**Product**
A tracked robot that sweeps solar panels dry, with a wireless charging dock. It is sold from our catalogue to solar service firms and owners of small solar parks.

**Why**
Dust cuts their yield, many sites have no water, and hand sweeping is slow. Customers want to set the robot on an array, leave it working and move it between sites without special lifting gear.

**Work**
- Sweep at least 1,000 m² an hour along a lane, for 8 hours on a charge.
- Return by itself and recharge within 6 hours, with no exposed contacts.
- Work on slopes up to 10° and stay put there with the power off.
- Cross 150 mm gaps between modules and 40 mm steps, the depth of a module frame.
- Detect the array's edge and stop before it falls.
- Touch the glass only with soft material.

**Handling**
- Robot no heavier than 40 kg, carried by two people.
- No more than 1,350 mm wide and 1,100 mm long, to lie across a pickup bed.
- The brush can be held clear of the ground for carrying and service.
- A stop button on top halts tracks and brush.

**Environment**
- Robot sealed to IP65.
- Desert dust and full sun; parts reach 65 °C.

**Site interface**
- The dock bolts to the array's frame with M8 bolts 70 mm apart, or stands level with the glass on a platform, held by M6 bolts.

**Volume and making**
- 300 a year.
- We have a general metalworking and assembly shop. Regular suppliers cover castings, mouldings, printed parts, extrusions, rubber, machining, coating, electronics and standard drive parts.

# The design

**What the gaps and steps ask for**

I size the loads at the 40 kg limit, which is 392 N. On 10° the slope pulls 392 × sin 10° = 68 N. The harder cases are the gap, the step and turning on the spot.

The brief asks for tracks, and the gap shows why: a 96 mm wheel drops straight into 150 mm. A wheel that dips only 20 mm there must be 300 mm across, which makes a tall, heavy machine. Two rubber tracks 96 mm high do the job with their wheels 406 mm apart. Half of that is 203 mm, so over a 150 mm gap the centre of mass may lie 53 mm either side of the middle. The tub's lower edges stay inside the tracks' outline, so a step meets rubber first.

For the brush I consider one roller in front, or one at each end. A brush unit comes to about 10 kg, and a second would take a 34 kg robot to 44 kg. I keep one. Bristles 1,100 mm long at 0.32 m/s sweep 1.1 × 0.3175 × 3,600 = 1,257 m² an hour. A 600 mm brush would need 0.46 m/s, with less time to stop at an edge.

The brush stands 304 mm ahead of the front wheels. Fixed rigidly, it would lift the tracks at every step, so it swings on a passive hinge. Two height screws let the bristles press in 3.5 mm and carry the unit when it hangs over a gap. With 10 kg hanging 480 mm ahead, the 6.6 kg battery 90 mm behind the middle and 3 kg of motors at the rear wheels, the centre of mass lies about (4,800 − 594 − 609) / 34 = 106 mm ahead, still behind the front wheels.

**Pull at the tracks**

Each rear wheel has a 60 W geared motor giving 6.5 N m rated and 13 peak. On a pitch radius of 40.4 mm that is 161 N and 322 N per track. Turning on the spot needs about 68 N a side for the tracks, at a friction of 0.8, and 38 N for the brush's sideways drag, at 0.4: 106 N.

The 40 mm step meets a 48 mm radius at 80° from the bottom. With the weight shared evenly between front and rear, climbing needs friction of tan 40° = 0.84 and about 165 N per track. The motors have that for a short climb. Dusty glass may not give the grip, so the belts' soft tread is cut into 42 cross lugs, 4 mm high, that hook over the frame's edge.

A wheel straight on the gearbox shaft is the short way to build the drive. Add the whole weight to the peak pull, 714 N, and its 58.5 mm lever puts 155 MPa into a 14 mm shaft and loads the gearbox's bearings. So a separate 15 mm stainless shaft runs in two 6002 bearings in a flanged hub. The wheel is hollowed to reach over them, the lever falls to 11 mm and the stress to 24 MPa. A spring brake on each motor is to hold the slope. That takes 68 × 0.0404 / 2 / 40 = 0.034 N m at each motor, for which the brake's torque is still to be specified.

The belts are ISO 5296 H section with 84 teeth. A rib in the middle guides them, so the wheels need no flanges. The idlers move back 21 mm on slides; the 6 mm rib needs π × 6 = 18.85 mm to pass over both wheels. Wheels come from extruded pulley bar, so no teeth are cut. Idler and road-roller bearings are pressed in, because aluminium seats grow away from steel rings at 65 °C.

**A dusty brush on a light frame**

The roller is a 40 × 2 mm aluminium tube. If the unit rests on its bristles alone, its 18 N m about the hinge puts 18 / 0.204 = 88 N on them, and the tube sags 0.64 mm over its 1,184 mm span. A 25 mm tube would sag 2.9 mm and lose most of the 3.5 mm bristle pressure in the middle. Drag at friction 0.4 is 88 × 0.4 × 0.075 = 2.6 N m. A 120 W motor, through 5:1 gears and a 2:1 belt, gives 3.3 at 300 r/min. The belt's peak pull is 230 N of its 270. The motor sits behind the hood, 8 mm above the roller's axis when the hood is level, for clearance at a step.

The nylon sleeve is pinned at the driven end and slides on its pin at the other, because heat and damp change its length. The right-hand bearing floats 0.75 mm either way.

**Sheet, plate and a formed cover**

At 300 a year I avoid large dies. The tub is folded 5052 with welded end walls and rim, between 8 mm 6061 side plates. One 20 × 40 mm extrusion with screw ports serves the front beam, the rear beam and the brush's rear rail. The corner boxes, in two mirrored pairs, are printed in PA12. The cover is vacuum-formed ASA, which suits a large shell at this volume. The twelve small screw bosses it needs make 3,600 a year, enough to mould.

ASA grows about 1 mm more than the rim at each end over 50 K, so the bosses are forks on shouldered screws. The gasket loops behind each screw, and water in the screw wells drains outward.

**Charging from above**

A coil under the belly has only 14 mm to the glass, and the pad is 37 mm thick. I therefore put the receiver under a raised rear deck and let the robot back beneath a cantilevered head. The coils must be bought to suit the gap. As drawn, their faces are 24 mm apart, with 18 mm free above the cover. The dock's legs slide 3 mm down and 40 up in their posts, to suit a foot level with the glass or bolted 32 mm lower on the array's frame. The steel foot is galvanised and coated; the head is light aluminium sheet on three square tubes.

**Leads and order of work**

Sensor and antenna leads run through the hollow beams into glands on the tub. The brush cable leaves a sealed connector, loops over the hinge and is clipped along the hood. Leads to the cover and to the dock's pan have service loops, so either can be opened while still plugged in.

The tub and beams go together first, then drives, wheels and belts. Electronics, battery, charge receiver and cover follow. The brush unit is built aside and bolted to its arms. Belts come off with the slides run back; the brush unit comes off at four screws and a plug.

**Check against the brief**

- Sweeping rate: met, 1,257 m² an hour along a lane.
- Eight hours: 22.2 V × 60 Ah / 139 W = 9.6 h with a new pack, to be tested. A 50 Ah pack would be flat after 8.0 h, with nothing left for the drive home. Eight hours and a quarter of an hour's drive take 8.25 / 9.6 = 86% of the 60 Ah; a pack that has aged below that falls short. Its 72 cells, 21 mm across, stand 6 by 12 in the 150 × 280 mm case.
- Recharge: 60 Ah / 12 A = 5.0 h plus the taper, about 5.8 h from flat, which leaves little of the 6 h. To be tested, as is unaided docking. No charging contacts are exposed: the power passes between two potted coils.
- Slope: met on pull. Brake and grip on dust are to be tested.
- Gap: to be tested. The brush must rest on the next module while the tracks cross; hanging on its screws, it would put the centre of mass 106 mm ahead, past the 53 mm allowed. Step: to be tested. A smooth tread would fail on these sums, as even the 0.8 assumed for turning is below 0.84; the lugs bear on the frame's edge instead. Even with the whole weight on the front wheels, that takes 392 × sin 80° / 2 = 193 N at each tread, 48 mm from the axle, and so 193 × 48 / 40.4 = 229 N of belt pull of the 322 N peak. A lug 75 mm wide and 15 mm long then carries 0.17 MPa in shear. There are no skids, so the roller must turn with the travel to climb.
- Edges: the front sensors leave 118 mm, or 0.37 s, before the front wheels reach the edge; the rear ones 103 mm. Stopping is to be tested. A 150 mm gap looks like an edge until the front wheels are 150 − 118 = 32 mm over it, so how the robot tells the two apart has to be worked out before release. Sideways the need is missed: about 35 mm of a 75 mm track is over before a sensor sees it, so the satellite-guided path must keep clear. Guidance can drift, so sensors must also look down outside the tracks; their room beside the brush arms, their leads' way into the tub and their inputs on the control board have to be worked out.
- Soft contact: met on level glass by rubber tracks, nylon bristles and rubber blades; to be tested while crossing a step.
- Mass: 34 kg specified for the robot and 10 for the dock. Summing the pieces gives an estimated 48.5 kg for both. Even if all the excess is in the robot, it weighs 38.5 kg. To be weighed, as the 1.5 kg left is little on an estimate; the side sensors must stay within it.
- Size: met, 1,222.5 mm wide over the belt guard and about 975 mm long.
- Brush held up: met for service; to be tested for carrying. Latch pins 24.4 mm from the hinge would bear 365 N each of their 400, so one alone would be overloaded. They sit 70.6 mm from it, on hinge plates and arms that reach out to suit, where each bears 365 × 24.4 / 70.6 = 126 N and one alone 252 N. A hard jolt may still overload them, so carrying needs a hand on the brush handle.
- Stop: to be tested. The circuit is to cut the drive relay and every driver's enable input, which also closes the track brakes; the brush has no brake and coasts. Its run-down when raised has to be worked out, and a brake added if it is too long.
- IP65 and heat in the closed tub: to be tested. Whether the battery bears the heat is still open: lithium-ion cells are usually limited to about 60 °C in use and 45 °C on charge, below the brief's 65 °C. Before release its supplier must state its limits, and cells or shading must be chosen to suit; charging after dark helps only with the lower limit.
- Dock fixing: met, with five M8 slots 70 mm apart and M6 holes.

One trade-off remains in service. The height screws follow bristle wear further than the blade slots do. After roughly 4.6 mm of wear the front blade must be trimmed.

The model that follows doesn't yet have the side sensors; release waits for them.

design.py (build123d, millimetres) builds the pieces and their assembly, and ends with product, the parts list, where each made piece names the folder of its shop programs. Its other words: bodies: what moves as one, the first standing still; joins: how the copies of a body hold; joints: a tree, each at 0 in the pose drawn; stops: copies that meet at the end of a range; couples: gears, screws, belts and cables; rolls: how it runs on the floor; cables: drawn only; order: each copy with the way it comes from, and how far; show: about six seconds of the product at work; along: threaded on before the wire is fixed; yearly: how many are made in a year; spec: the ratings, loads, sizes and flows of such a product; drives: what moves each axis. Part 1 of 4:

FILE: design.py
"""Tracked solar panel cleaning robot with its wireless charging dock.

x points forward to the brush, y to the left, z up from the glass; the origin lies midway between the four track wheels.
"""
import math
from functools import cache

from build123d import *


SIDES = RIGHT, LEFT = (-1, 1)
PITCH = {3: 0.5, 4: 0.7, 5: 0.8, 6: 1, 8: 1.25}  # metric coarse threads
CLEAR = {3: 3.4, 4: 4.5, 5: 5.5, 6: 6.6}  # clearance holes
SINK = {4: 8.96, 5: 11.2, 6: 13.44}  # heads of ISO 10642
CLINCH_HOLE = 5.4  # for a self-clinching nut M4
LEAD_IN = 0.5
EDGE_BREAK = 0.3  # cut on those edges of sheet and plate that a hand meets

# ---- Track: ISO 5296 belt 420H with a soft tread and a guide rib, on two wheels of 20 teeth
TRACK_PITCH, TRACK_TEETH, WHEEL_TEETH = 12.7, 84, 20
TRACK_TOOTH_TIP, TRACK_TOOTH_H, TRACK_FLANK = 4.45, 2.3, 20
TRACK_IN, TRACK_W = 197, 75
TRACK_OUT, TRACK_MID = TRACK_IN + TRACK_W, TRACK_IN + TRACK_W / 2
RIB_W, RIB_H = 8, 6
LUG_H, LUG_GAP = 4, 10  # cross lugs of the tread, one to every two teeth, hook over a module frame's edge
AXLE_Z = 48
AXLE_X = (TRACK_TEETH - WHEEL_TEETH) * TRACK_PITCH / 4
WHEEL_D, WHEEL_BAR_D = 79.5, 80.1  # extruded pulley bar, topped to size
WHEEL_GAP_FLOOR, WHEEL_GAP_H, WHEEL_ROOT_R, WHEEL_TIP_R = 4.19, 3.05, 0.8, 1.6  # ISO 5294, section H
DRIVE_POCKETS, IDLER_POCKETS, WHEEL_FACE_T = (6, 16, 40), (10, 11, 49), 8  # lightening holes from the inner face: count, diameter, pitch circle
GROOVE_W, GROOVE_D = RIB_W + 1, WHEEL_D - 2 * RIB_H - 2
ROLLER_D, ROLLER_X = 44, (-65, 88)
ROLLER_Z = AXLE_Z - WHEEL_D / 2 + TRACK_TOOTH_H + ROLLER_D / 2
ROLLER_IN, ROLLER_W, ROLLER_BORE, ROLLER_GROOVE_D = TRACK_IN + 1, TRACK_W - 2, 24, 34
ROLLER_COLLAR, ROLLER_SHOULDER = 18, 14
B6002, B6000 = (15, 32, 9, 20.4), (10, 26, 8, 15.1)  # bore, outside, width, over the inner ring
IDLER_PRESS, ROLLER_PRESS = 0.02, 0.015  # N7: the outer rings turn under their load, and stay tight at 65 C, where the seats have grown 0.017 and 0.014
IDLER_SEAT_D, ROLLER_SEAT_D = B6002[1] - IDLER_PRESS, B6000[1] - ROLLER_PRESS
CIRCLIP_GROOVE, CIRCLIP_T, CIRCLIP_SLOT = 33.7, 1.2, 1.3  # DIN 472 32
SPACER_D, SPACER_BORE, SPACER_L = 19, 15.1, 7
CAP_D, CAP_T, CAP_BEVEL = 18, 5, 1.5
CAP_GAP = 0.5  # the caps clamp wheel, spacers and inner rings, clear of the shaft's end
GUIDE_X0, GUIDE_X1, GUIDE_Z0, GUIDE_Z1, GUIDE_Y, GUIDE_T = -18, 82, 59, 84.5, 253, 4  # rail under the upper run
GUIDE_ARCH, GUIDE_POSTS, GUIDE_POST_D = (36, 36, 30), [(-6, 73), (50, 73)], 14

# ---- Chassis
TUB_X0, TUB_X1, TUB_Y, TUB_Z0, TUB_Z1, TUB_T = -237, 236, 178, 14, 110, 2  # its lower edges stay inside the tracks' outline, so that a step meets the tracks first
TUB_FLOOR = TUB_Z0 + TUB_T
TUB_SCREWS = [(-140, 86), (215, 86)]
PLATE_T, PLATE_TOP, PLATE_FOOT = 8, 104, (-228, 212)  # side plates
PLATE_OUT = TUB_Y + PLATE_T
PLATE_WINDOWS = [(-122, 48, 66, 40), (12, 42, 112, 32), (130, 81, 110, 14)]  # middle, length, height
BEAM_W, BEAM_H, BEAM_WALL, BEAM_END, BEAM_PORT, BEAM_BOSS, BEAM_Y, BEAM_Z = 20, 40, 3, 4, 10, 8.6, 288, 82
FRONT_X, REAR_X = 286, -273  # middles of the beams
BEAM_ROWS = (BEAM_Z - BEAM_PORT, BEAM_Z + BEAM_PORT)
PLATE_X0, PLATE_X1 = REAR_X + BEAM_W / 2, FRONT_X - BEAM_W / 2
PORT_DEPTH, EDGE_DEPTH = 13, 12
GLAND_Y, GLAND_HOLE, STUD_HOLE, SOCKET_Y, WAY_D = 140, 16.3, 12.3, -102, 11  # cable ways through beams and tub
CORNER_X0, CORNER_T = -338, 5
RIM_T, RIM_OPENING = 4, (-235, 233, 165)
RIM_TOP = TUB_Z1 + RIM_T
FENDER_T, FENDER_TOP, FENDER_OUT, FENDER_FLAT, FENDER_DROOP, FENDER_TIP = 3, 113, 276, (-211, 227), 20, 42
FENDER_HEM_Z, FENDER_SCREWS = 88, [(x, 97) for x in (-180, -67, 25, 117, 196)]
HANDLE_SPAN, HANDLE_H, HANDLE_R, HANDLE_T, HANDLE_W, HANDLE_EDGE, HANDLE_TAP = 184, 48, 24, 14, 20, 6, 15
HANDLE_X, HANDLE_Y = 25, 236

# ---- Track drive and tensioner
GEAR_D, GEAR_L, GEAR_PCD, GEAR_SPIGOT, GEAR_SPIGOT_L = 60, 156, 52, 40, 5
GEAR_SHAFT, GEAR_SHAFT_L, GEAR_FACE = 14, 21, TUB_Y - TUB_T
KEY_W, KEY_L, KEY_IN, KEY_OUT, KEY_Y = 5, 32, 3, 2.3, 253  # DIN 6885
HUB_FLANGE_D, HUB_FLANGE_T, HUB_D, HUB_SPIGOT_L, HUB_END, HUB_THROAT = 66, 6, 40, 4, 233, 26
SEAL = (22, 35, 7)
HUB_START, INNER_BEARING = PLATE_OUT - HUB_SPIGOT_L, 203
DRIVE_BEARINGS = (INNER_BEARING, INNER_BEARING + B6002[2] + SPACER_L)
WHEEL_SEAT, WHEEL_RECESS = DRIVE_BEARINGS[1] + B6002[2] + SPACER_L, 58
SOCKET_DEPTH, SHAFT_SHOULDER, SHAFT_TAP = 15.3, 201.5, 13
IDLER_BEARINGS, IDLER_LIP = (INNER_BEARING, TRACK_OUT - SPACER_L - B6002[2]), 24
SLIDE_X0, SLIDE_X1, SLIDE_H, SLIDE_T, SLIDE_R = 136, 221, 52, 10, 4
SLIDE_SCREWS, SLIDE_SINK, SLIDE_WASHER = [(158, AXLE_Z + s * 15) for s in SIDES], (13, 5), (6.4, 12, 1.6)  # heads and washers lie flush, and pass behind the wheel
SLIDE_BACK, SLIDE_AHEAD = 21, 3  # the belt's rib passes over both wheels from pi x RIB_H = 18.9 back; ahead to tension it
AXLE_HEAD_D, AXLE_HEAD_T, AXLE_PRESS, AXLE_WAY = 21, 7, 15.03, 21.3  # the axle's head runs in a slot of the side plate, which takes the wheel's load
JACK_STOP_X, JACK_L, JACK_THREAD, JACK_WINDOW = 102, 35, 12, (24, 7)

# ---- Cover
COVER_X0, COVER_X1, COVER_Y, COVER_WALL, COVER_CORNER, COVER_EDGE = -275, 293, 184, 2.9, 12, 6  # formed from sheet 4 thick
COVER_Z0, COVER_KNEE, COVER_TOP, COVER_DECK, COVER_DRAFT, COVER_LEAN = 116, 140, 181, 205, 3, 30
RAMP_X0, RAMP_X1, RAMP_R = -68, -42, 12
WELL_D, WELL_L, WELL_INSET, WELL_X, WELL_Y = 10, 22, 12, (-207, -9, 222), (-134, 0, 134)
BOSS_W, BOSS_BACK, BOSS_WALL, BOSS_FLOOR, BOSS_FLANGE, BOSS_TOP, BOSS_DRAFT, BOSS_FILLET = 17, 11.5, 2.5, 3, 25, 175, 1, 0.8  # a gutter behind each well's mouth
SHOULDER_D, SHOULDER_HEAD, SHOULDER_THREAD = 5, (9, 3), 6  # cover screws
FORK_W = SHOULDER_D + 2  # the cover grows 1 mm further than the rim at each end over 50 K
BUTTON_X, BUTTON_Y, BUTTON_HOLE = 206, 38, 22.2
SOUNDER_X, SOUNDER_HOLE, SOUNDER_RING, SOUNDER_SMALL = 85, 8, 16.5, 5
GASKET_W, GASKET_T, GASKET_TAB = 5.5, 3, 21  # squeezed by a third; it loops behind each screw, so that the wells drain outward
BUTTON_LOOP, SOUNDER_LOOP = (125, 122), (50, 134)  # service loops of their leads: the y at which they turn, and their height

# ---- Corner boxes
BOX_WALL, BOX_FLOOR, BOX_R, BOX_BEVEL, BOX_BOSS, INSERT_D, INSERT_L = 3, 4, 5, 1.5, 10, 5, 6
NOSE_L, NOSE_Y0, NOSE_Y1, NOSE_Z0, BOX_TOP = 42, 214, 285, 66, BEAM_Z + BEAM_H / 2
NOSE_SCREWS, NOSE_SENSOR, NOSE_WAY = (252, 275), (25, 237), 232
BOX_DIMPLE = (35, 224)
ANTENNA_AT, ANTENNA_D, ANTENNA_H, ANTENNA_RING_D, ANTENNA_RING_H, ANTENNA_STUD, ANTENNA_STUD_L = (21, 264), 27, 57, 34, 3, 12, 11
TAIL_L, TAIL_Y0, TAIL_Y1, TAIL_Z0 = 40, 224, 286, 64
SEAM_INSET, SEAM_W = 4, 0.8  # round the top panel of the rear boxes
TAIL_SCREWS, TAIL_SENSOR, TAIL_WAY = (256, 276), (23, 240), 235
SENSOR_D, SENSOR_L, SENSOR_OUT, SENSOR_THREAD, SENSOR_HOLE = 18, 40, 9, 20, 18.5  # it slides into a slot of the box's floor with its nuts and lead on, and looks down

# ---- Inside the tub
BATTERY_X, BATTERY_SIZE, PAD_T, PAD_FITTED = -90, (150, 280, 80), 3, 2
BATTERY_TOP = TUB_FLOOR + PAD_FITTED + BATTERY_SIZE[2]
STRAP_T, STRAP_W, STRAP_FOOT, STRAP_PLAY = 3, 76, 163, 0.5
STUD_FOOT_D, STUD_CLEAR = 6.5, 7  # the studs are welded on, so that the floor has no holes
STRAP_STUDS = [(BATTERY_X + u, s * 153) for s in SIDES for u in (-28, 28)]
TRAY_X0, TRAY_X1, TRAY_Y, TRAY_T, TRAY_Z = -4, 228, 163, 2, TUB_FLOOR + 10
TRAY_POSTS = [(x, s * 156) for x in (76, 218) for s in SIDES]
DRIVER_X, DRIVER_Y, DRIVER_SIZE, EAR = 39, (-108, 0, 108), (56, 96, 26), 6
BOARD_L, BOARD_W, BOARD_T, BOARD_POST, BOARD_HOLE = 120, 90, 1.6, 10, 3.2
BOARD_HOLES = [(x, y) for x in (-55, 0, 55) for y in (-40, 40)]
POWER_AT, CONTROL_AT, BOARD_Z = (152, -103), (152, -3), TRAY_Z + BOARD_POST
POWER_PLUGS = {"battery": (-45, -16), "charger": (-45, 19), "right": (18, 24), "brush": (32, 24), "left": (46, 24), "control": (36, -38)}
CONTROL_PLUGS = {"power": (-22, -36), "start": (11, -36), "stop": (22, -36), "sounder": (42, -33), "can": (-51, -18), "rtk": (-24, 36), "modem": (24, 36),
                 "sonar 1": (-51, 2), "sonar 2": (-51, 22), "sonar 3": (51, -10), "sonar 4": (51, 12)}
RADIO_AT, RADIO_SIZE = [(116, 102), (188, 102)], (46, 72, 18)
COIL_X, COIL_SIZE, COIL_SCREWS = -152, (150, 120, 27), [(u, v) for u in (-28, 28) for v in (-45, 45)]
BRIDGE_T, BRIDGE_W, BRIDGE_TOP, BRIDGE_Y, BRIDGE_FOOT = 2, 76, 172, 132, 177
BRIDGE_SCREWS = [(COIL_X + u, s * (COVER_Y - WELL_INSET)) for s in SIDES for u in (-24, 24)]

# ---- Brush hinge; the brush unit's sizes are given with its hood level, and it rests nose up on its bristles
PIVOT, LIFT_RANGE = (303, 89), (-1, 20)  # the height screws let the bristles press in 3.5 mm, and carry the unit over gaps and edges
LIFT_WORN = -5  # the screws are run in so far as the bristles wear
BRUSH_AT, BRUSH_D, BRUSH_L = (506, 64), 150, 1100
BRUSH_REACH = math.dist(PIVOT, BRUSH_AT)
TILT = math.degrees(math.asin((PIVOT[1] - BRUSH_AT[1]) / BRUSH_REACH) - math.asin((PIVOT[1] - BRUSH_D / 2) / BRUSH_REACH))
HINGE_T, PEG, PEG_D, PEG_TAP = 6, (346, 56), 12, 12
HINGE_OUTLINE = [(PLATE_X1, BEAM_Z - BEAM_H / 2), (312, BEAM_Z - BEAM_H / 2), (332, 45), (357, 45), (383, 70), (383, 104), (378, 118), (360, 118), (340, BOX_TOP), (PLATE_X1, BOX_TOP)]
PIN_D, PIN_PRESS, PIN_RUN, PIN_HEAD_D, PIN_HEAD_T, PIN_END = 10, 10.04, 9.97, 13, 1.5, 315
CLIP_Y, CLIP_GROOVE, CLIP_T = 303.8, 8, 1  # DIN 6799; its end play takes up the stock thickness of plate, arm and washer, and the arm's coat
ARM_Y, ARM_T, ARM_R, ARM_FLANGE, ARM_SCREW_Y, BUSH_D = 295, 6, 9, 340, 325, 12
ARM_OUT = ARM_Y + ARM_T
ARM_OUTLINE = [(293, 102), (293, 74), (300, 58), (312, 52), (334, 51), (383, 30)]
ARM_SHOULDER, ARM_STAR, ARM_STAR_R, ARM_STAR_LOBE, ARM_NOTCH = (383, 101), (369, 55), 8, 4, PEG_D + 1.5
PLUNGER_AT, PLUNGER_D, PLUNGER_THREAD, PLUNGER_PIN, PLUNGER_TRAVEL = (373, 80), 10, 17, 6, 6  # parked, each pin bears 126 N of its 400, and one alone 252
RACE_W, RACE_DEPTH, RACE_GAP, INDEX_HOLE = PLUNGER_D + 1, 3, 0.5, PLUNGER_PIN + 0.1  # the plunger's nose runs in a groove of the hinge plate
BLOCK_AT, BLOCK_L, BLOCK_H, BLOCK_T, BLOCK_SCREW, ADJUSTER_Y = (348, 89), 24, 14, 16, 7.5, 308

# ---- Brush unit
HOOD_Y, HOOD_T, END_T = 590, 1.5, 5
END_OUT = HOOD_Y + END_T
RAIL_X, RAIL_Z = 411, 50
RAIL_BACK, RAIL_FACE, RAIL_FOOT, RAIL_TOP = RAIL_X - BEAM_W / 2, RAIL_X + BEAM_W / 2, RAIL_Z - BEAM_H / 2, RAIL_Z + BEAM_H / 2
RAIL_ROWS = (RAIL_Z - BEAM_PORT, RAIL_Z + BEAM_PORT)
BAR_AT, BAR_W, BAR_H, BAR_FOOT = (625, 62), 15, 20, 54  # front rail and its line of screws
HOOD_TOP, HOOD_FRONT = 146, BAR_AT[0] + BAR_W / 2 + HOOD_T
HOOD_LINE = [(RAIL_BACK, RAIL_TOP + HOOD_T), (416, RAIL_TOP + HOOD_T), (428, HOOD_TOP), (578, HOOD_TOP), (HOOD_FRONT, 91), (HOOD_FRONT, 52)]
HOOD_END = HOOD_Y - 0.5
HOOD_SCREW_X, HOOD_SCREW_Y = 407, [k * 193 for k in range(-3, 4)]
STAY_X, STAY_Y, STAY_W, STAY_KNEES = 563, HOOD_SCREW_Y[::3], 18, (575, 614)  # stays under the hood
CLIP_AT, CLIP_REACH, CABLE_D = HOOD_SCREW_Y[3:6] + [462], 11, 6
END_TOP = [(HOOD_FRONT, 51), (HOOD_FRONT, 90), (577, HOOD_TOP - 1), (428, HOOD_TOP - 1), (RAIL_BACK, 112)]
END_SLOT, END_BORE, END_R = (504, 112, 133, 18), 26, 6
END_HOLES, END_HOLE_D, SPARE_Y = [(RAIL_X, 114), (434, 39)], 3.3, -500  # spare holes in the right plate, and a blanked thread in the rail
HOUSING_D, HOUSING_H, HOUSING_T, HOUSING_LIP, HOUSING_SCREW, HOUSING_SINK = 62, 44, 10, 29, 24.5, (8, 4.4)
BRUSH_HANDLE_Y, BRUSH_HANDLE_Z = 66, RAIL_ROWS[1]
TUBE_D, TUBE_WALL, TUBE_Y, PLUG_L, COLLAR_T, NECK_D, CROSS_PIN_Y, CROSS_PIN_D = 40, 2, 572, 50, 2, 19.5, 559, 6
PLUG_GLUE, PLUG_BORE, PLUG_BORE_L = 0.1, 25, 40  # the stubs are hollow, and bonded into the tube
BEARING_FLOAT = 0.75  # the right bearing's outer ring slides this far either way, into a recess of its end plate
SLEEVE_D, SLEEVE_Y, BRISTLE_ROWS, BRISTLE_T, BRISTLE_TWIST = 50, 570, 6, 5, 180
SLEEVE_GROWTH, SLEEVE_SLOT_W = 8, CROSS_PIN_D + 0.5  # the drive end's pin fixes the sleeve; at the idle end it slides on its pin in an open slot, with heat and damp
BLADE_L, BLADE_T, STRIP_H, STRIP_T, BLADE_SCREW_Y = 1080, 3, 15, 3, [k * 200 - 500 for k in range(6)]
BLADE_UP, BLADE_DOWN = 4, 2  # slots let a squeegee follow the bristles' wear and its own
BLADE_CLEAR = {"rear": 0.1, "front": 3}  # over the glass while sweeping: the front one is a dust skirt and drags no grit
BLADE_ROWS = {"rear": (RAIL_FACE, RAIL_ROWS[0]), "front": (BAR_AT[0] - BAR_W / 2 - BLADE_T, BAR_AT[1])}  # back face and screw line
HTD_PITCH, HTD_TEETH, HTD_W, HTD_C, PULLEY_TEETH, PULLEY_W = 5, 84, 15, 141.78, (18, 36), 18  # HTD 420-5M-15: 115 N of pull rated and 230 peak, of its 270
PULLEY_Y, STUB_FLAT = HOOD_Y + SPACER_L, 1
STUB_END = PULLEY_Y + PULLEY_W
MOTOR_RISE = 8  # above the roller, so that the motor box clears a step of 40 mm
BELT_SLOPE = math.degrees(math.asin(MOTOR_RISE / HTD_C))
MOTOR_AT = (BRUSH_AT[0] - HTD_C * math.cos(math.radians(BELT_SLOPE)), BRUSH_AT[1] + MOTOR_RISE)
MOTOR_D, MOTOR_L, MOTOR_PCD, MOTOR_SPIGOT, MOTOR_SHAFT = 56, 95, 44, 28, 8
MOTOR_RING, MOTOR_TRAVEL = [(u * MOTOR_PCD / 2, v * MOTOR_PCD / 2) for u, v in ((1, 0), (0, 1), (-1, 0), (0, -1))], 2  # slots tension the belt
CASE_X0, CASE_X1, CASE_HEEL, CASE_TOP, CASE_Y, CASE_T, CASE_SCREW_Y = 332, 393, 39, 103, 480, 1.5, (510, 555)  # motor box
CASE_KNEE, CASE_HOLE = 398, (388, 582)  # its floor falls from the heel to the rear rail
GUARD_NOSE, GUARD_R, GUARD_H, GUARD_WALL, GUARD_SCREWS = 519, (29.5, 34), 22.5, 1.8, (425, 544)

# ---- Dock; its sizes are taken from the middle post
DOCK_AT = (-824, 40)
BASE_X0, BASE_SEAM, BASE_X1, BASE_Y, BASE_T, BASE_PLATE_T = -114, 88, 245, 175, 3, 4  # butt-welded, so that no lap holds water
LEDGE_H, LEDGE_W, LEDGE_SLOT, LEDGE_SLOT_X, LEDGE_SLOT_Y = 35, 27, (34, 9), 17, [k * 70 for k in range(-2, 3)]
ANCHOR_X, ANCHOR_Y, ANCHOR_SINK, DRAIN_D = (BASE_X0 + 18, BASE_SEAM - 16), (-156, -52, 52, 156), 11.3, 10  # for M6 bolts, which come with the site; ISO 2009 in the rear row
POST_W, POST_WALL, POST_TOP, POST_SCREW_Z, POST_HEAD_HOLE = 38, 2, 212, (57, 162), 10.5  # the legs have 1 mm of play all round
POST_Z0 = BASE_PLATE_T
LEG_W, LEG_WALL, LEG_R, LEG_Y, ELBOW_R, SPIGOT_L, SPIGOT_PLAY = 32, 2, 2, (-112, 0, 112), 14, 16, 0.2
LEG_DROP, LEG_RISE = 3, 40
NUT_BAR, NUT_BAR_TIP = (27, 10, 226), (12, 16)  # it fills the leg's width, and its tapered tip stands above the post and leads the leg in
DOCK_X0, DOCK_X1, DOCK_Y, DOCK_Z0, DOCK_TOP, DOCK_T, DOCK_R = 262, 788, 138, 246, 301, 1.5, 30
DOCK_CEILING = DOCK_TOP - DOCK_T
ELBOW_AT = (LEG_W / 2 + ELBOW_R, DOCK_CEILING - LEG_W - ELBOW_R)
WALL_T, WALL_X, REACH_END = 3, (DOCK_X0, 316), 326  # the second wall
PAN_TOP, PAN_T, RIM_SCREW_Z = 262, 2, 253
RIM_SCREW_X, RIM_SCREW_Y, RIM_PILOT = [285 + k * 111.5 for k in range(5)], (-98, 0, 98), 3.3
LOUVRE_X, LOUVRE_Z, LOUVRE_L, LOUVRE_W, LOUVRE_H = 673, (269, 286), 82, 13, 6
PUCK_AT, DOME_AT, LAMP_AT, INLET_AT = (378, -108), (378, -50), (345, 2), (-56, 281)
PAD_AT, PAD_SIZE = (COIL_X - DOCK_AT[0], -DOCK_AT[1]), (*COIL_SIZE[:2], 37)  # over the receiver of the docked robot
INVERTER_X, INVERTER_SIZE, PAN_WAY = 510, (110, 150, 32), 16
INVERTER_SOCKET_L = 8
INVERTER_SOCKETS = {"supply": (-1, -25, 19, 16), "link": (-1, -62, 14, 8), "base": (-1, -48, 14, 8), "button": (-1, 24, 12, 10), "pad": (1, PAD_AT[1], 23, 16)}  # end, y, z, diameter
PAN_LOOPS = {"supply": (364, 30, 419), "button": (370, 75, 425), "base": (DOME_AT[0], 15, 400), "link": (338, -84, 422)}  # service loops of their leads: x out, y of the turn, x back


# ================================================================ ways of drawing
UP, DOWN = (Align.CENTER, Align.CENTER, Align.MIN), (Align.CENTER, Align.CENTER, Align.MAX)
X, Y, Z = Vector(1, 0, 0), Vector(0, 1, 0), Vector(0, 0, 1)


def at(point, axis=Z, across=None):
    """A place at point whose z lies along axis."""
    axis = Vector(axis)
    return Location(Plane(origin=point, z_dir=axis, x_dir=across or (Y if abs(axis.X) > 0.9 else X)))


def holes(points, out, d, depth):
    """Holes that go in at points on a face that looks along out."""
    with Locations(*[at(p, out) for p in points]):
        Cylinder(d / 2, depth, align=DOWN, mode=Mode.SUBTRACT)


def blind_threads(points, out, m, depth):
    """Tapped holes, with the core drilled three pitches deeper."""
    holes(points, out, m, depth)
    holes(points, out, m - PITCH[m], depth + 3 * PITCH[m])


def sunk_holes(points, out, m, depth, head=None):
    """Clearance holes, countersunk for ISO 10642 or for the head given."""
    head = head or SINK[m]
    holes(points, out, CLEAR[m], depth)
    with Locations(*[at(p, out) for p in points]):
        Cone(m / 2, head / 2, (head - m) / 2, align=DOWN, mode=Mode.SUBTRACT)


def on(z, points):
    return [(x, y, z) for x, y in points]


def ring_of(pcd, centre=(0, 0)):
    """Four places at 45 degrees on a pitch circle."""
    half = pcd / 2 * math.cos(math.radians(45))
    return [(centre[0] + u * half, centre[1] + v * half) for u in SIDES for v in SIDES]


def swung(point, degrees):
    """A point (x, z) turned about the brush hinge; positive lifts the nose."""
    arm = Vector(point[0] - PIVOT[0], point[1] - PIVOT[1]).rotate(Axis.Z, degrees)
    return PIVOT[0] + arm.X, PIVOT[1] + arm.Y


def outline(points, plane=Plane.XY, radius=0):
    """A polygon as a sketch, its corners rounded."""
    with BuildSketch(plane) as sketch:
        Polygon(*points, align=None)
        if radius:
            fillet(sketch.vertices(), radius)
    return sketch.sketch


def half_section(points):
    """Points (radius, z) as a sketch to revolve about z."""
    return outline(points, Plane.XZ)


def far_face(points, t):
    """The corners of a bent sheet's other face, t to the right of points."""
    line = [Vector(*p) for p in points]
    right = [Vector(w.Y, -w.X) for w in ((b - a).normalized() for a, b in zip(line, line[1:]))]
    return [line[0] + right[0] * t, *(p + (a + b) * (t / (1 + a.dot(b))) for p, a, b in zip(line[1:], right, right[1:])), line[-1] + right[-1] * t]


def bent_section(points, t, plane, r=None):
    """The section of a bent sheet: points follow one face, and the metal lies to their right. The inside radius is r, or else t."""
    line, far, r = [Vector(*p) for p in points], far_face(points, t), r or t
    ways = [(b - a).normalized() for a, b in zip(line, line[1:])]
    with BuildSketch(plane) as sketch:
        Polygon(*line, *far[::-1], align=None)
        for near, other, a, b in zip(line[1:], far[1:], ways, ways[1:]):
            inside, outside = (near, other) if a.cross(b).Z > 0 else (other, near)
            fillet(sketch.vertices().sort_by_distance(inside)[0], r)
            fillet(sketch.vertices().sort_by_distance(outside)[0], r + t)
    return sketch.sketch


def flange(corner, out, up, length, height, t, wider=0):
    """A wall bent up square from a floor. corner is the middle of the edge where their outer faces would meet; above the bend it is wider at each end."""
    plane = Plane(origin=corner, x_dir=out, z_dir=Vector(out).cross(Vector(up)))
    with BuildPart() as wall:
        extrude(bent_section([(0, height), (0, 0), (-3 * t, 0)], t, plane), amount=length / 2, both=True)
        if wider:
            with Locations(plane * Pos(-t / 2, t + height / 2)):
                Box(t, height - 2 * t, length + 2 * wider)
    return wall.part


def handed(part, side):
    """The right-hand piece as it is, or its mirror image for the left."""
    with BuildPart() as piece:
        add(part)
        if side == LEFT:
            mirror(about=Plane.XY, mode=Mode.REPLACE)
    return piece.part


# ================================================================ standard parts
def hexagon(af, z, h, mode=Mode.ADD):
    with BuildSketch(Plane.XY.offset(z)) as sketch:
        RegularPolygon(af / 2, 6, major_radius=False)
    extrude(sketch.sketch, amount=h, mode=mode)


def shank(m, length):
    return [(0, -length), (0.38 * m, -length), (m / 2, 0.12 * m - length)]


@cache
def make_cap_screw(m, length):  # ISO 4762
    head, key = {3: (5.5, 2.5), 4: (7, 3), 5: (8.5, 4), 6: (10, 5)}[m]
    with BuildPart() as screw:
        revolve(half_section([*shank(m, length), (m / 2, 0), (head / 2, 0), (head / 2, 0.9 * m), (0.45 * head, m), (0, m)]), Axis.Z)
        hexagon(key, 0.45 * m, m, Mode.SUBTRACT)
    return screw.part


@cache
def make_button_screw(m, length):  # ISO 7380
    head, key = {3: (5.7, 2), 4: (7.6, 2.5), 5: (9.5, 3), 6: (10.5, 4)}[m]
    with BuildPart() as screw:
        with BuildSketch(Plane.XZ):
            with BuildLine():
                Polyline((0.42 * m, 0.55 * m), (0, 0.55 * m), *shank(m, length), (m / 2, 0), (head / 2, 0), (head / 2, 0.08 * m))
                RadiusArc((head / 2, 0.08 * m), (0.42 * m, 0.55 * m), -0.6 * head)
            make_face()
        revolve(axis=Axis.Z)
        hexagon(key, 0.2 * m, m, Mode.SUBTRACT)
    return screw.part


@cache
def make_sunk_screw(m, length):  # ISO 10642
    with BuildPart() as screw:
        revolve(half_section([*shank(m, length), (m / 2, (m - SINK[m]) / 2), (SINK[m] / 2, 0), (0, 0)]), Axis.Z)
        hexagon({4: 2.5, 5: 3, 6: 4}[m], -0.44 * m, m, Mode.SUBTRACT)
    return screw.part


@cache
def make_hex_bolt(m, length):  # ISO 4017
    with BuildPart() as bolt:
        revolve(half_section([*shank(m, length), (m / 2, 0), (0, 0)]), Axis.Z)
        hexagon({5: 8, 6: 10}[m], 0, {5: 3.5, 6: 4}[m])
    return bolt.part


@cache
def make_set_screw(m, length):  # ISO 4026
    with BuildPart() as screw:
        revolve(half_section([*shank(m, length), (m / 2, 0), (0, 0)]), Axis.Z)
        hexagon(m / 2, -2, 2, Mode.SUBTRACT)
    return screw.part


@cache
def make_tapping_screw():  # 4.2 x 9.5
    with BuildPart() as screw:
        revolve(half_section([(0, -9.5), (0.4, -9.5), (2.1, -6.1), (2.1, 0), (4, 0), (4, 2), (2.6, 3.5), (0, 3.5)]), Axis.Z)
        with Locations((0, 0, 3.5), Location((0, 0, 3.5), (0, 0, 90))):
            Box(4, 0.9, 3.6, mode=Mode.SUBTRACT)
    return screw.part


@cache
def make_nut(m, af, h):
    with BuildPart() as nut:
        hexagon(af, 0, h)
        holes([(0, 0, h)], Z, m, h)
    return nut.part


@cache
def make_ring(bore, d, h):  # washers and plain sleeves
    with BuildPart() as ring:
        Cylinder(d / 2, h, align=UP)
        holes([(0, 0, h)], Z, bore, h)
    return ring.part


@cache
def make_turned(*points):  # bought parts of one half section
    with BuildPart() as part:
        revolve(half_section(points), Axis.Z)
    return part.part


def make_inner_ring(size):
    return make_ring(size[0], size[3], size[2])


def make_outer_ring(size):  # with its balls and seals
    r0, r1, w = size[3] / 2 + 0.05, size[1] / 2, size[2]
    return make_turned((r0, 0.4), (r1 - 2.2, 0.4), (r1 - 2.2, 0), (r1 - 0.3, 0), (r1, 0.3), (r1, w - 0.3), (r1 - 0.3, w), (r1 - 2.2, w), (r1 - 2.2, w - 0.4), (r0, w - 0.4))


def make_circlip():  # DIN 472 32
    with BuildPart() as ring:
        with BuildSketch():
            Circle(CIRCLIP_GROOVE / 2)
            with Locations((0, -0.6)):
                Circle(CIRCLIP_GROOVE / 2 - 2.6, mode=Mode.SUBTRACT)
            with Locations(*[(s * 5.6, -12.9) for s in SIDES]):
                Circle(2.6)
                Circle(1.2, mode=Mode.SUBTRACT)
            Rectangle(6.6, CIRCLIP_GROOVE, align=(Align.CENTER, Align.MAX), mode=Mode.SUBTRACT)
        extrude(amount=CIRCLIP_T)
    return ring.part


def make_e_clip():  # DIN 6799 8
    with BuildPart() as clip:
        with BuildSketch():
            Circle(8)
            Circle(CLIP_GROOVE / 2, mode=Mode.SUBTRACT)
            Rectangle(9, 6.5, align=(Align.MIN, Align.CENTER), mode=Mode.SUBTRACT)
        extrude(amount=CLIP_T)
    return clip.part


@cache
def make_lock_nut():  # ISO 7040 M5
    with BuildPart() as nut:
        hexagon(8, 0, 4.7)
        Cylinder(3.7, 6.2, align=UP)
        holes([(0, 0, 6.2)], Z, 5, 6.2)
    return nut.part


@cache
def make_shoulder_screw():  # M4; z = 0 is the shoulder's end
    (head, high), length = SHOULDER_HEAD, COVER_Z0 + BOSS_FLOOR - RIM_TOP
    with BuildPart() as screw:
        revolve(half_section([*shank(4, SHOULDER_THREAD), (2, -1), (1.5, -1), (1.5, 0), (SHOULDER_D / 2, 0), (SHOULDER_D / 2, length), (head / 2, length),
                              (head / 2, length + high - 0.4), (head / 2 - 0.4, length + high), (0, length + high)]), Axis.Z)
        hexagon(2.5, length + high - 2, 2, Mode.SUBTRACT)
    return screw.part


def make_seal():  # rotary shaft seal
    r0, r1, w = SEAL[0] / 2, SEAL[1] / 2, SEAL[2]
    return make_turned((r0 + 1.5, 0), (r1 - 0.5, 0), (r1, 0.7), (r1, w), (r1 - 1.8, w), (r1 - 1.8, 2), (r0 + 2.4, 2), (r0 + 2.4, 6.6), (r0 + 1.6, 6.6), (r0, 5), (r0 + 1.5, 2))


def make_bush():  # 10 x 12 x 7
    return make_turned((PIN_D / 2, -ARM_T), (BUSH_D / 2 - 0.4, -ARM_T), (BUSH_D / 2, 0.8 - ARM_T), (BUSH_D / 2, 0), (9, 0), (9, 1), (PIN_D / 2, 1))


def make_key():  # DIN 6885 A
    with BuildPart() as key:
        with BuildSketch():
            SlotOverall(KEY_L, KEY_W)
        extrude(amount=KEY_W)
    return key.part


def make_spring_pin():  # ISO 8752
    with BuildPart() as pin:
        Cylinder(CROSS_PIN_D / 2, SLEEVE_D, align=DOWN)
        chamfer(pin.edges().filter_by(GeomType.CIRCLE), 0.6)
        holes([(0, 0, 0)], Z, CROSS_PIN_D - 2.4, SLEEVE_D)
        Box(0.6, CROSS_PIN_D, SLEEVE_D, align=(Align.CENTER, Align.MAX, Align.MAX), mode=Mode.SUBTRACT)
    return pin.part


def make_insert():  # brass, heat-set, M4
    return make_turned((2, -INSERT_L), (INSERT_D / 2, -INSERT_L), (INSERT_D / 2, 0), (2, 0))


def make_clinch_nut():  # M4
    return make_turned((2, -0.9), (CLINCH_HOLE / 2, -0.9), (CLINCH_HOLE / 2, 0), (3.95, 0), (3.95, 2), (2, 2))


def make_stud(length):  # ISO 13918 PT M5
    return make_turned((0, 0), (STUD_FOOT_D / 2, 0), (STUD_FOOT_D / 2, 1), (2.5, 1), (2.5, length - 0.6), (1.9, length), (0, length))


def make_gland(m, cables):  # drawn shut on its cables: offset and diameter
    r = m / 2
    with BuildPart() as gland:
        revolve(half_section([(0, -6), (r - 0.7, -6), (r, -5.3), (r, 0), (r - 0.5, 0), (r - 0.5, 14), (r + 0.6, 14), (r + 0.6, 16), (r - 2, 20), (0, 20)]), Axis.Z)
        hexagon(m + 2, 0, 5)
        hexagon(m + 2, 6, 8)
        for y, d in cables:
            holes([(0, y, 20)], Z, d, 26)
        holes([(0, 0, -6)], -Z, m - 5, 14)
    return gland.part


def make_grommet(hole, bore):  # for a wall of 3 mm under z = 0
    r, lip = hole / 2, hole / 2 + 1.3
    return make_turned((bore / 2, -4.5), (r, -4.5), (lip, -3), (r, -3), (r, 0), (lip, 0), (r, 1.5), (bore / 2, 1.5))


def make_vent():  # M16 x 1.5, with a membrane
    with BuildPart() as vent:
        revolve(half_section([(0, -1), (4, -1), (4, -6), (7.3, -6), (8, -5.3), (8, 0), (8.5, 0), (8.5, 7), (6, 9), (0, 9)]), Axis.Z)
        hexagon(19, 0, 3)
    return vent.part


def make_plunger_body():  # M10 x 1
    r = PLUNGER_D / 2
    with BuildPart() as body:
        revolve(half_section([(0, -PLUNGER_THREAD), (r - 0.6, -PLUNGER_THREAD), (r, 0.6 - PLUNGER_THREAD), (r, 0), (0, 0)]), Axis.Z)
        hexagon(13, 0, 6)
        holes([(0, 0, 6)], Z, PLUNGER_PIN + 0.06, PLUNGER_THREAD + 6)
    return body.part


def make_plunger_knob():  # drawn with its pin out
    r, tip = PLUNGER_PIN / 2, -PLUNGER_THREAD - PLUNGER_TRAVEL
    with BuildPart() as knob:
        revolve(half_section([(0, tip), (r - 0.4, tip), (r, tip + 0.4), (r, 6.3), (6.5, 6.3), (6.5, 12), (10.5, 18), (10.5, 26.3), (0, 26.3)]), Axis.Z)
        fillet(knob.edges().filter_by(GeomType.CIRCLE).sort_by(Axis.Z)[-1], 5)
    return knob.part


def make_cable_clip():  # P-clip; the cable runs along y over the origin
    with BuildPart() as clip:
        with BuildSketch(Plane.XZ):
            with Locations((0, CABLE_D / 2 + 1.6)):
                Circle(CABLE_D / 2 + 1.6)
            Rectangle(CLIP_REACH + 4.5, 1.6, align=(Align.MIN, Align.MIN))
            with Locations((0, CABLE_D / 2 + 1.6)):
                Circle(CABLE_D / 2 + 0.2, mode=Mode.SUBTRACT)
        extrude(amount=5, both=True)
        holes([(CLIP_REACH, 0, 1.6)], Z, CLEAR[4], 1.6)
    return clip.part


# ================================================================ bought units
def loop_point(s, h, teeth, pitch, centres):
    """The point s along a belt's pitch line, clockwise from the top of the first wheel, and h outside it."""
    r1, r2 = (n * pitch / (2 * math.pi) for n in teeth)
    a = math.asin((r1 - r2) / centres)
    run, wrap = centres * math.cos(a), r2 * (math.pi - 2 * a)
    s %= 2 * run + wrap + r1 * (math.pi + 2 * a)
    if s < run:
        return (r1 + h) * math.sin(a) + s * math.cos(a), (r1 + h) * math.cos(a) - s * math.sin(a)
    if s < run + wrap:
        turn = math.pi / 2 - a - (s - run) / r2
        return centres + (r2 + h) * math.cos(turn), (r2 + h) * math.sin(turn)
    if s < 2 * run + wrap:
        s -= run + wrap
        return centres + (r2 + h) * math.sin(a) - s * math.cos(a), -(r2 + h) * math.cos(a) - s * math.sin(a)
    turn = a - math.pi / 2 - (s - 2 * run - wrap) / r1
    return (r1 + h) * math.cos(turn), (r1 + h) * math.sin(turn)


@cache
def make_track():
    land = WHEEL_D / 2 - WHEEL_TEETH * TRACK_PITCH / (2 * math.pi)
    root = TRACK_TOOTH_TIP / 2 + (TRACK_TOOTH_H + 0.5) * math.tan(math.radians(TRACK_FLANK))
    tread = AXLE_Z - WHEEL_TEETH * TRACK_PITCH / (2 * math.pi)
    gap = [(-LUG_GAP / 2, tread + 1), (-LUG_GAP / 2, tread - LUG_H), (LUG_GAP / 2, tread - LUG_H), (LUG_GAP / 2, tread + 1)]
    tooth = [(-root, land + 0.5), (-TRACK_TOOTH_TIP / 2, land - TRACK_TOOTH_H), (TRACK_TOOTH_TIP / 2, land - TRACK_TOOTH_H), (root, land + 0.5)]
    with BuildPart() as track:
        with BuildSketch():
            with Locations((AXLE_X, 0)):
                SlotCenterToCenter(2 * AXLE_X, 2 * AXLE_Z)
                SlotCenterToCenter(2 * AXLE_X, WHEEL_D, mode=Mode.SUBTRACT)
            add([outline([loop_point(k * TRACK_PITCH + u, h, [WHEEL_TEETH] * 2, TRACK_PITCH, 2 * AXLE_X) for u, h in tooth]) for k in range(TRACK_TEETH)])
            add([outline([loop_point((2 * k + 0.5) * TRACK_PITCH + u, h, [WHEEL_TEETH] * 2, TRACK_PITCH, 2 * AXLE_X) for u, h in gap]) for k in range(TRACK_TEETH // 2)], mode=Mode.SUBTRACT)
        extrude(amount=TRACK_W / 2, both=True)
        with BuildSketch():  # guide rib
            with Locations((AXLE_X, 0)):
                SlotCenterToCenter(2 * AXLE_X, WHEEL_D + 2)
                SlotCenterToCenter(2 * AXLE_X, WHEEL_D - 2 * RIB_H, mode=Mode.SUBTRACT)
        extrude(amount=RIB_W / 2, both=True)
    return track.part


def loop_face(r1, r2, centres):
    """Two circles, at the origin and along x, and what lies between their tangents."""
    lean = (r1 - r2) / centres
    top1, top2 = (r1 * lean, r1 * math.sqrt(1 - lean**2)), (centres + r2 * lean, r2 * math.sqrt(1 - lean**2))
    with BuildSketch() as loop:
        with BuildLine():
            Line(top1, top2)
            ThreePointArc(top2, (centres + r2, 0), (top2[0], -top2[1]))
            Line((top2[0], -top2[1]), (top1[0], -top1[1]))
            ThreePointArc((top1[0], -top1[1]), (-r1, 0), top1)
        make_face()
    return loop.sketch


def make_brush_belt():
    half = [(0.58, -2.51), (1.44, -1.54), (1.8, -0.57)]
    with BuildPart() as belt:
        with BuildSketch():
            add(loop_face(*(n * HTD_PITCH / (2 * math.pi) + 1.2 for n in PULLEY_TEETH), HTD_C))
            Polygon(*[loop_point(k * HTD_PITCH + u, h, PULLEY_TEETH, HTD_PITCH, HTD_C) for k in range(HTD_TEETH) for u, h in [(-u, h) for u, h in half[::-1]] + half], align=None, mode=Mode.SUBTRACT)
        extrude(amount=HTD_W / 2, both=True)
    return belt.part


def pulley_phase(k):
    """The angle at which a tooth of the belt lies on pulley k."""
    x, y = loop_point(HTD_PITCH * (HTD_TEETH - 3, 36)[k], 0, PULLEY_TEETH, HTD_PITCH, HTD_C)
    return math.degrees(math.atan2(y, x - k * HTD_C)) - BELT_SLOPE


def make_pulley(k, bore):
    r = PULLEY_TEETH[k] * HTD_PITCH / (2 * math.pi) - 0.57
    with BuildPart() as pulley:
        with BuildSketch():
            Circle(r)
            with PolarLocations(r, PULLEY_TEETH[k], pulley_phase(k)):
                Polygon((0.3, 1.9), (-1.3, 1.5), (-2.2, 0.6), (-2.2, -0.6), (-1.3, -1.5), (0.3, -1.9), align=None, mode=Mode.SUBTRACT)
        extrude(amount=PULLEY_W / 2, both=True)
        if k == 0:
            with Locations(*[(0, 0, s * (PULLEY_W - 1) / 2) for s in SIDES]):
                Cylinder(r + 2.2, 1)  # the small pulley's flanges guide the belt
        Cylinder(bore / 2, PULLEY_W, mode=Mode.SUBTRACT)
        holes([(0, r, 0)], Y, 4, r)  # set screw
    return pulley.part


@cache
def make_track_motor():  # gearbox, motor, brake and encoder behind the face at z = 0
    r = GEAR_D / 2
    with BuildPart() as case:
        revolve(half_section([(0, -GEAR_L), (r - 8, -GEAR_L), (r - 7, 1 - GEAR_L), (r - 7, -138), (r - 3, -138), (r - 3, -115), (r - 1.5, -114), (r - 1.5, -62), (r, -61), (r, 0),
                              (GEAR_SPIGOT / 2, 0), (GEAR_SPIGOT / 2, GEAR_SPIGOT_L - LEAD_IN), (GEAR_SPIGOT / 2 - LEAD_IN, GEAR_SPIGOT_L), (0, GEAR_SPIGOT_L)]), Axis.Z)
        holes(on(0, ring_of(GEAR_PCD)), Z, 5, 12)
        holes([(0, 0, GEAR_SPIGOT_L)], Z, GEAR_SHAFT + 0.2, 20)
        with Locations((r - 3, 0, -126)):
            Box(8, 14, 18)  # keyed socket for phases, Hall sensors, brake and encoder
    return case.part


@cache
def make_track_motor_shaft():  # ordered short, to suit the drive shaft's socket
    r = GEAR_SHAFT / 2 - 0.01  # h7
    with BuildPart() as shaft:
        revolve(half_section([(0, -14.9), (r, -14.9), (r, GEAR_SHAFT_L - LEAD_IN), (r - LEAD_IN, GEAR_SHAFT_L), (0, GEAR_SHAFT_L)]), Axis.Z)
        with Locations((GEAR_SHAFT / 2 - KEY_IN + KEY_W / 2, 0, GEAR_SHAFT_L - 8)):
            Box(KEY_W, KEY_W - 0.03, 12)  # its key, h9
    return shaft.part


def make_brush_motor():
    r = MOTOR_D / 2
    with BuildPart() as case:
        revolve(half_section([(0, -MOTOR_L), (r - 2, -MOTOR_L), (r - 1, 1 - MOTOR_L), (r - 1, -33), (r, -32), (r, 0), (MOTOR_SPIGOT / 2, 0), (MOTOR_SPIGOT / 2, 2.5), (MOTOR_SPIGOT / 2 - LEAD_IN, 3), (0, 3)]), Axis.Z)
        holes(on(0, MOTOR_RING), Z, 4, 10)
        holes([(0, 0, 3)], Z, MOTOR_SHAFT + 0.2, 15)
        with Locations((r + 2, -4, -68)):
            Box(11, 10, 20)  # keyed socket
    return case.part


def make_brush_motor_shaft():
    end = STUB_END - HOOD_Y
    with BuildPart() as shaft:
        revolve(half_section([(0, -11.9), (MOTOR_SHAFT / 2, -11.9), (MOTOR_SHAFT / 2, end - LEAD_IN), (MOTOR_SHAFT / 2 - LEAD_IN, end), (0, end)]), Axis.Z)
        with Locations((0, -MOTOR_SHAFT + STUB_FLAT, end)):
            Box(MOTOR_SHAFT, MOTOR_SHAFT, PULLEY_W - 1, align=DOWN, mode=Mode.SUBTRACT)  # flat
    return shaft.part


def make_bristles():
    with BuildPart() as sleeve:
        with BuildSketch(Plane.XY.offset(-BRUSH_L / 2)) as rows:
            Circle(SLEEVE_D / 2 + 2)
            with PolarLocations(BRUSH_D / 4, BRISTLE_ROWS):
                Rectangle(BRUSH_D / 2, BRISTLE_T)
            Circle(BRUSH_D / 2, mode=Mode.INTERSECT)
        add(Solid.extrude_linear_with_rotation(rows.sketch.face(), (0, 0, 0), (0, 0, BRUSH_L), BRISTLE_TWIST))
        Cylinder(SLEEVE_D / 2, 2 * SLEEVE_Y)
        Cylinder(TUBE_D / 2 + 0.1, 2 * SLEEVE_Y, mode=Mode.SUBTRACT)
        holes([(SLEEVE_D / 2, 0, LEFT * CROSS_PIN_Y)], X, CROSS_PIN_D, SLEEVE_D)
        with BuildSketch(Plane(origin=(0, 0, RIGHT * SLEEVE_Y), x_dir=Z, z_dir=X)) as slot:
            SlotCenterToCenter(2 * (SLEEVE_Y - CROSS_PIN_Y + SLEEVE_GROWTH), SLEEVE_SLOT_W)
        extrude(slot.sketch, amount=SLEEVE_D / 2 + 1, both=True, mode=Mode.SUBTRACT)
    return sleeve.part


def module_case(size):
    """The case of an electronic unit, with two ears along x."""
    with BuildPart() as case:
        Box(*size, align=UP)
        fillet(case.edges().filter_by(Axis.Z), 3)
        Box(size[0] + 4 * EAR - 2, 16, 3, align=UP)
        holes([(s * (size[0] / 2 + EAR), 0, 3) for s in SIDES], Z, CLEAR[4], 3)
    return case.part


@cache
def make_module(size):  # with a row of keyed sockets on top
    with BuildPart() as module:
        add(module_case(size))
        with Locations((0, 0, size[2])):
            Box(size[0] - 14, size[1] - 14, 4, align=UP)
    return module.part

def make_inverter():  # its keyed sockets stand on its ends, where plugs and cables have room
    with BuildPart() as inverter:
        add(module_case(INVERTER_SIZE))
        for end, y, z, d in INVERTER_SOCKETS.values():
            with Locations(at((end * INVERTER_SIZE[0] / 2, y, z), end * X)):
                Cylinder(d / 2, INVERTER_SOCKET_L, align=UP)
    return inverter.part


@cache
def make_coil(size):  # potted coil on its ferrite, screwed on from z = 0
    with BuildPart() as coil:
        Box(*size, align=UP)
        fillet(coil.edges().filter_by(Axis.Z), 25)
        chamfer(coil.edges().group_by(Axis.Z)[-1], 2)
        holes(on(0, COIL_SCREWS), -Z, 4, 9)
    return coil.part


def make_battery():
    with BuildPart() as pack:
        Box(*BATTERY_SIZE, align=UP)
        fillet(pack.edges().filter_by(Axis.X).group_by(Axis.Z)[-1], 4)
        with Locations((55, -115, BATTERY_SIZE[2])):
            Box(18, 22, 6, align=UP)  # keyed socket
    return pack.part


def make_sensor():  # M18 x 1, looks along +z
    r, back, face = SENSOR_D / 2, SENSOR_OUT - SENSOR_L, SENSOR_OUT
    return make_turned((0, back), (r, back), (r, face - 0.6), (r - 0.6, face), (r - 2, face), (r - 2, face - 0.5), (0, face - 0.5))


def make_antenna():
    r = ANTENNA_D / 2
    return make_turned((0, -ANTENNA_STUD_L), (ANTENNA_STUD / 2, -ANTENNA_STUD_L), (ANTENNA_STUD / 2, 0), (r + 1, 0), (r + 1, 13), (r, 15), (r - 0.4, ANTENNA_H - 1.2), (r - 1.6, ANTENNA_H), (0, ANTENNA_H))


def make_button():
    return make_turned((0, -32), (10, -32), (10, -16), (11, -16), (11, 0), (13.5, 0), (13.5, 1.4), (12.5, 2.2), (9.7, 2.2), (9.7, 1.7), (8.5, 1.7), (8.5, 2.5), (0, 2.5))


def make_sounder():
    return make_turned((0, -3), (21, -3), (21, 0), (26, 0), (26, -6), (20, -15), (0, -15))


def make_socket():  # M12 x 1 behind the flange, coupling thread in front
    with BuildPart() as socket:
        revolve(half_section([(0, -4), (5.5, -4), (6, -3.5), (6, 0), (8, 0), (8, 8), (0, 8)]), Axis.Z)
        hexagon(18, 0, 2.5)
    return socket.part


def make_plug():
    with BuildPart() as plug:
        revolve(half_section([(8, 3), (9.5, 3), (10.5, 4), (10.5, 10), (9, 11), (9, 13), (10, 13.5), (10, 17), (8, 19), (7, 25), (0, 25), (0, 8), (8, 8)]), Axis.Z)
        with PolarLocations(10.8, 12):
            Cylinder(0.9, 11, align=UP, mode=Mode.SUBTRACT)  # grip
    return plug.part


def make_inlet():  # with its sealed plug
    with BuildPart() as inlet:
        revolve(half_section([(0, -9), (8, -9), (8, 0), (12, 0), (12, 3), (9, 3), (9, 8), (12.5, 9), (12.5, 20), (10, 22), (10, 28), (11.5, 29), (11.5, 44), (8, 52), (0, 52)]), Axis.Z)
        with PolarLocations(13, 10):
            with Locations((0, 0, 14.5)):
                Cylinder(1.5, 12, mode=Mode.SUBTRACT)  # grip
    return inlet.part


def make_puck():
    with BuildPart() as puck:
        revolve(half_section([(0, -10), (6, -10), (6, 0), (25, 0), (24.5, 18), (0, 18)]), Axis.Z)
        fillet(puck.edges().filter_by(GeomType.CIRCLE).sort_by(Axis.Z)[-1], 2)
    return puck.part


def make_dome():
    with BuildPart() as dome:
        revolve(half_section([(0, -10), (6, -10), (6, 0), (31, 0), (30, 9), (21, 20), (0, 20)]), Axis.Z)
        fillet(dome.edges().filter_by(GeomType.CIRCLE).sort_by(Axis.Z)[-2:], 7)
    return dome.part


# ================================================================ chassis
GEAR_SCREWS = ring_of(GEAR_PCD, (-AXLE_X, AXLE_Z))
ROLLERS = [(x, ROLLER_Z) for x in ROLLER_X]
TUB_SIDE_HOLES = GEAR_SCREWS + ROLLERS + GUIDE_POSTS + TUB_SCREWS
FRONT_GLANDS, REAR_GLANDS = (-GLAND_Y, SOCKET_Y, GLAND_Y), (-GLAND_Y, GLAND_Y)
WELLS = ([(x, s * (COVER_Y - WELL_INSET), (0, s)) for s in SIDES for x in WELL_X]
         + [(x, y, (s, 0)) for x, s in ((COVER_X0 + WELL_INSET, -1), (COVER_X1 - WELL_INSET, 1)) for y in WELL_Y])  # x, y and the way outward
RIM_THREADS = [w[:2] for w in WELLS] + BRIDGE_SCREWS


def make_tub():  # a channel, closed by two welded walls
    section = bent_section([(TUB_Y, TUB_Z1), (TUB_Y, TUB_Z0), (-TUB_Y, TUB_Z0), (-TUB_Y, TUB_Z1)], TUB_T, Plane.YZ.offset(TUB_X0))
    with BuildPart() as tub:
        extrude(section, amount=TUB_X1 - TUB_X0, dir=X)
        for side in SIDES:
            holes([(x, side * TUB_Y, z) for x, z in TUB_SIDE_HOLES], side * Y, CLEAR[5], TUB_T)
            holes([(-AXLE_X, side * TUB_Y, AXLE_Z)], side * Y, GEAR_SPIGOT + 0.6, TUB_T)
    return tub.part


def make_tub_wall(front):  # x across the robot, y up
    half = TUB_Y - TUB_T
    with BuildPart() as wall:
        with BuildSketch() as face:
            Polygon((-half, TUB_FLOOR), (half, TUB_FLOOR), (half, TUB_Z1), (-half, TUB_Z1), align=None)
            fillet(face.vertices().group_by(Axis.Y)[0], TUB_T)
        extrude(amount=TUB_T)
        holes([(y, BEAM_Z, TUB_T) for y in (FRONT_GLANDS if front else (*REAR_GLANDS, 0))], Z, GLAND_HOLE, TUB_T)  # the middle one at the rear takes the vent
    return wall.part


def cover_plan(inset, z=0, radius=None):
    """The cover's outline, drawn in by inset."""
    with BuildSketch(Plane.XY.offset(z)) as plan:
        with Locations(((COVER_X0 + COVER_X1) / 2, 0)):
            RectangleRounded(COVER_X1 - COVER_X0 - 2 * inset, 2 * (COVER_Y - inset), radius or COVER_CORNER - inset)
    return plan.sketch


def make_rim():
    x0, x1, y = RIM_OPENING
    with BuildPart() as rim:
        extrude(cover_plan(0), amount=RIM_T)
        extrude(outline([(x0, -y), (x1, -y), (x1, y), (x0, y)], radius=6), amount=RIM_T, mode=Mode.SUBTRACT)
        holes(on(RIM_T, RIM_THREADS), Z, 4, RIM_T)
    return rim.part


PLATE_THREADS = {5: TUB_SCREWS + FENDER_SCREWS, 6: SLIDE_SCREWS + [(JACK_STOP_X, AXLE_Z)]}


@cache
def make_side_plate():
    low = BEAM_Z - BEAM_H / 2 - 2
    with BuildPart() as plate:
        with BuildSketch():
            add(outline([(PLATE_FOOT[0], TUB_Z0), (PLATE_FOOT[1], TUB_Z0), (PLATE_X1, low), (PLATE_X1, PLATE_TOP), (PLATE_X0, PLATE_TOP), (PLATE_X0, low)], radius=2))
            for x, z, length, height in PLATE_WINDOWS:
                with Locations((x, z)):
                    RectangleRounded(length, height, 6, mode=Mode.SUBTRACT)
            with Locations((AXLE_X + (SLIDE_AHEAD - SLIDE_BACK) / 2, AXLE_Z)):
                SlotCenterToCenter(SLIDE_BACK + SLIDE_AHEAD, AXLE_WAY, mode=Mode.SUBTRACT)
        extrude(amount=PLATE_T)
        holes([(-AXLE_X, AXLE_Z, PLATE_T)], Z, GEAR_SPIGOT, PLATE_T)  # takes the spigots of gearbox and hub
        holes(on(PLATE_T, ROLLERS), Z, B6000[0], PLATE_T)
        holes(on(PLATE_T, GEAR_SCREWS + GUIDE_POSTS), Z, CLEAR[5], PLATE_T)
        for m, points in PLATE_THREADS.items():
            holes(on(PLATE_T, points), Z, m, PLATE_T)
        for side, x in zip(SIDES, (PLATE_X0, PLATE_X1)):
            blind_threads([(x, z, PLATE_T / 2) for z in BEAM_ROWS], side * X, 5, EDGE_DEPTH)
    return plate.part


def profile_section():
    """The 20 x 40 extrusion of beams and rear rail, with two screw ports."""
    with BuildSketch() as section:
        RectangleRounded(BEAM_W, BEAM_H, 1)
        Rectangle(BEAM_W - 2 * BEAM_WALL, BEAM_H - 2 * BEAM_END, mode=Mode.SUBTRACT)
        with Locations(*[(0, s * BEAM_PORT) for s in SIDES]):
            Rectangle(BEAM_W - BEAM_WALL, BEAM_WALL)
            Circle(BEAM_BOSS / 2)
            Circle((5 - PITCH[5]) / 2, mode=Mode.SUBTRACT)
    return section.sketch


def profile_length(half):
    """A length of it along y, its ports tapped at both ends."""
    with BuildPart() as length:
        extrude(Plane.XZ * profile_section(), amount=half, both=True)
        for side in SIDES:
            holes([(0, side * half, s * BEAM_PORT) for s in SIDES], side * Y, 5, PORT_DEPTH)
    return length.part


def beam_holes(front):
    """The cross holes of a beam, whose +x looks outward: (places, face, diameter, depth)."""
    boxes = NOSE_SCREWS if front else TAIL_SCREWS
    face = BEAM_W / 2
    return [([(face, s * (TUB_Y + PLATE_T / 2), z - BEAM_Z) for s in SIDES for z in BEAM_ROWS], X, CLEAR[5], BEAM_W),
            ([(face, s * y, 0) for s in SIDES for y in boxes], X, CLEAR[4], BEAM_W),
            ([(face, s * (NOSE_WAY if front else TAIL_WAY), 0) for s in SIDES], X, WAY_D, BEAM_WALL),
            ([(-face, y, 0) for y in (FRONT_GLANDS if front else REAR_GLANDS)], -X, WAY_D, BEAM_WALL)]


def make_beam(front):
    with BuildPart() as beam:
        add(profile_length(BEAM_Y))
        for points, out, d, depth in beam_holes(front):
            holes(points, out, d, depth)
        if front:
            holes([(BEAM_W / 2, SOCKET_Y, 0)], X, 12, BEAM_WALL)  # M12 x 1 for the brush socket
    return beam.part


PARKED = swung(PLUNGER_AT, TILT + LIFT_RANGE[1])


def plunger_race():
    """The groove for the plunger's nose. Its upper end stops the lift just where the pin stands over its hole."""
    slack = math.degrees((RACE_W - PLUNGER_D) / 2 / math.dist(PIVOT, PLUNGER_AT))
    with BuildSketch() as race:
        SlotArc(Edge.make_three_point_arc(*[swung(PLUNGER_AT, TILT + a) for a in (LIFT_WORN - 1, 5, LIFT_RANGE[1] - slack)]), RACE_W)
    return race.sketch


def make_hinge_plate(side):
    with BuildPart() as plate:
        extrude(outline(HINGE_OUTLINE, radius=3), amount=HINGE_T)
        extrude(Pos(0, 0, HINGE_T) * plunger_race(), amount=RACE_DEPTH, dir=-Z, mode=Mode.SUBTRACT)
        holes([(*PARKED, HINGE_T)], Z, INDEX_HOLE, HINGE_T)
        holes([(*PIVOT, HINGE_T)], Z, PIN_D, HINGE_T)
        sunk_holes([(*PEG, 0)], -Z, 6, HINGE_T)
        sunk_holes([(FRONT_X, z, HINGE_T) for z in BEAM_ROWS], Z, 5, HINGE_T)
    return handed(plate.part, side)


def make_corner_plate():
    with BuildPart() as plate:
        extrude(outline([(CORNER_X0, -BEAM_H / 2), (PLATE_X0, -BEAM_H / 2), (PLATE_X0, BEAM_H / 2), (CORNER_X0, BEAM_H / 2)], radius=3), amount=CORNER_T)
        sunk_holes([(REAR_X, s * BEAM_PORT, CORNER_T) for s in SIDES], Z, 5, CORNER_T)
    return plate.part
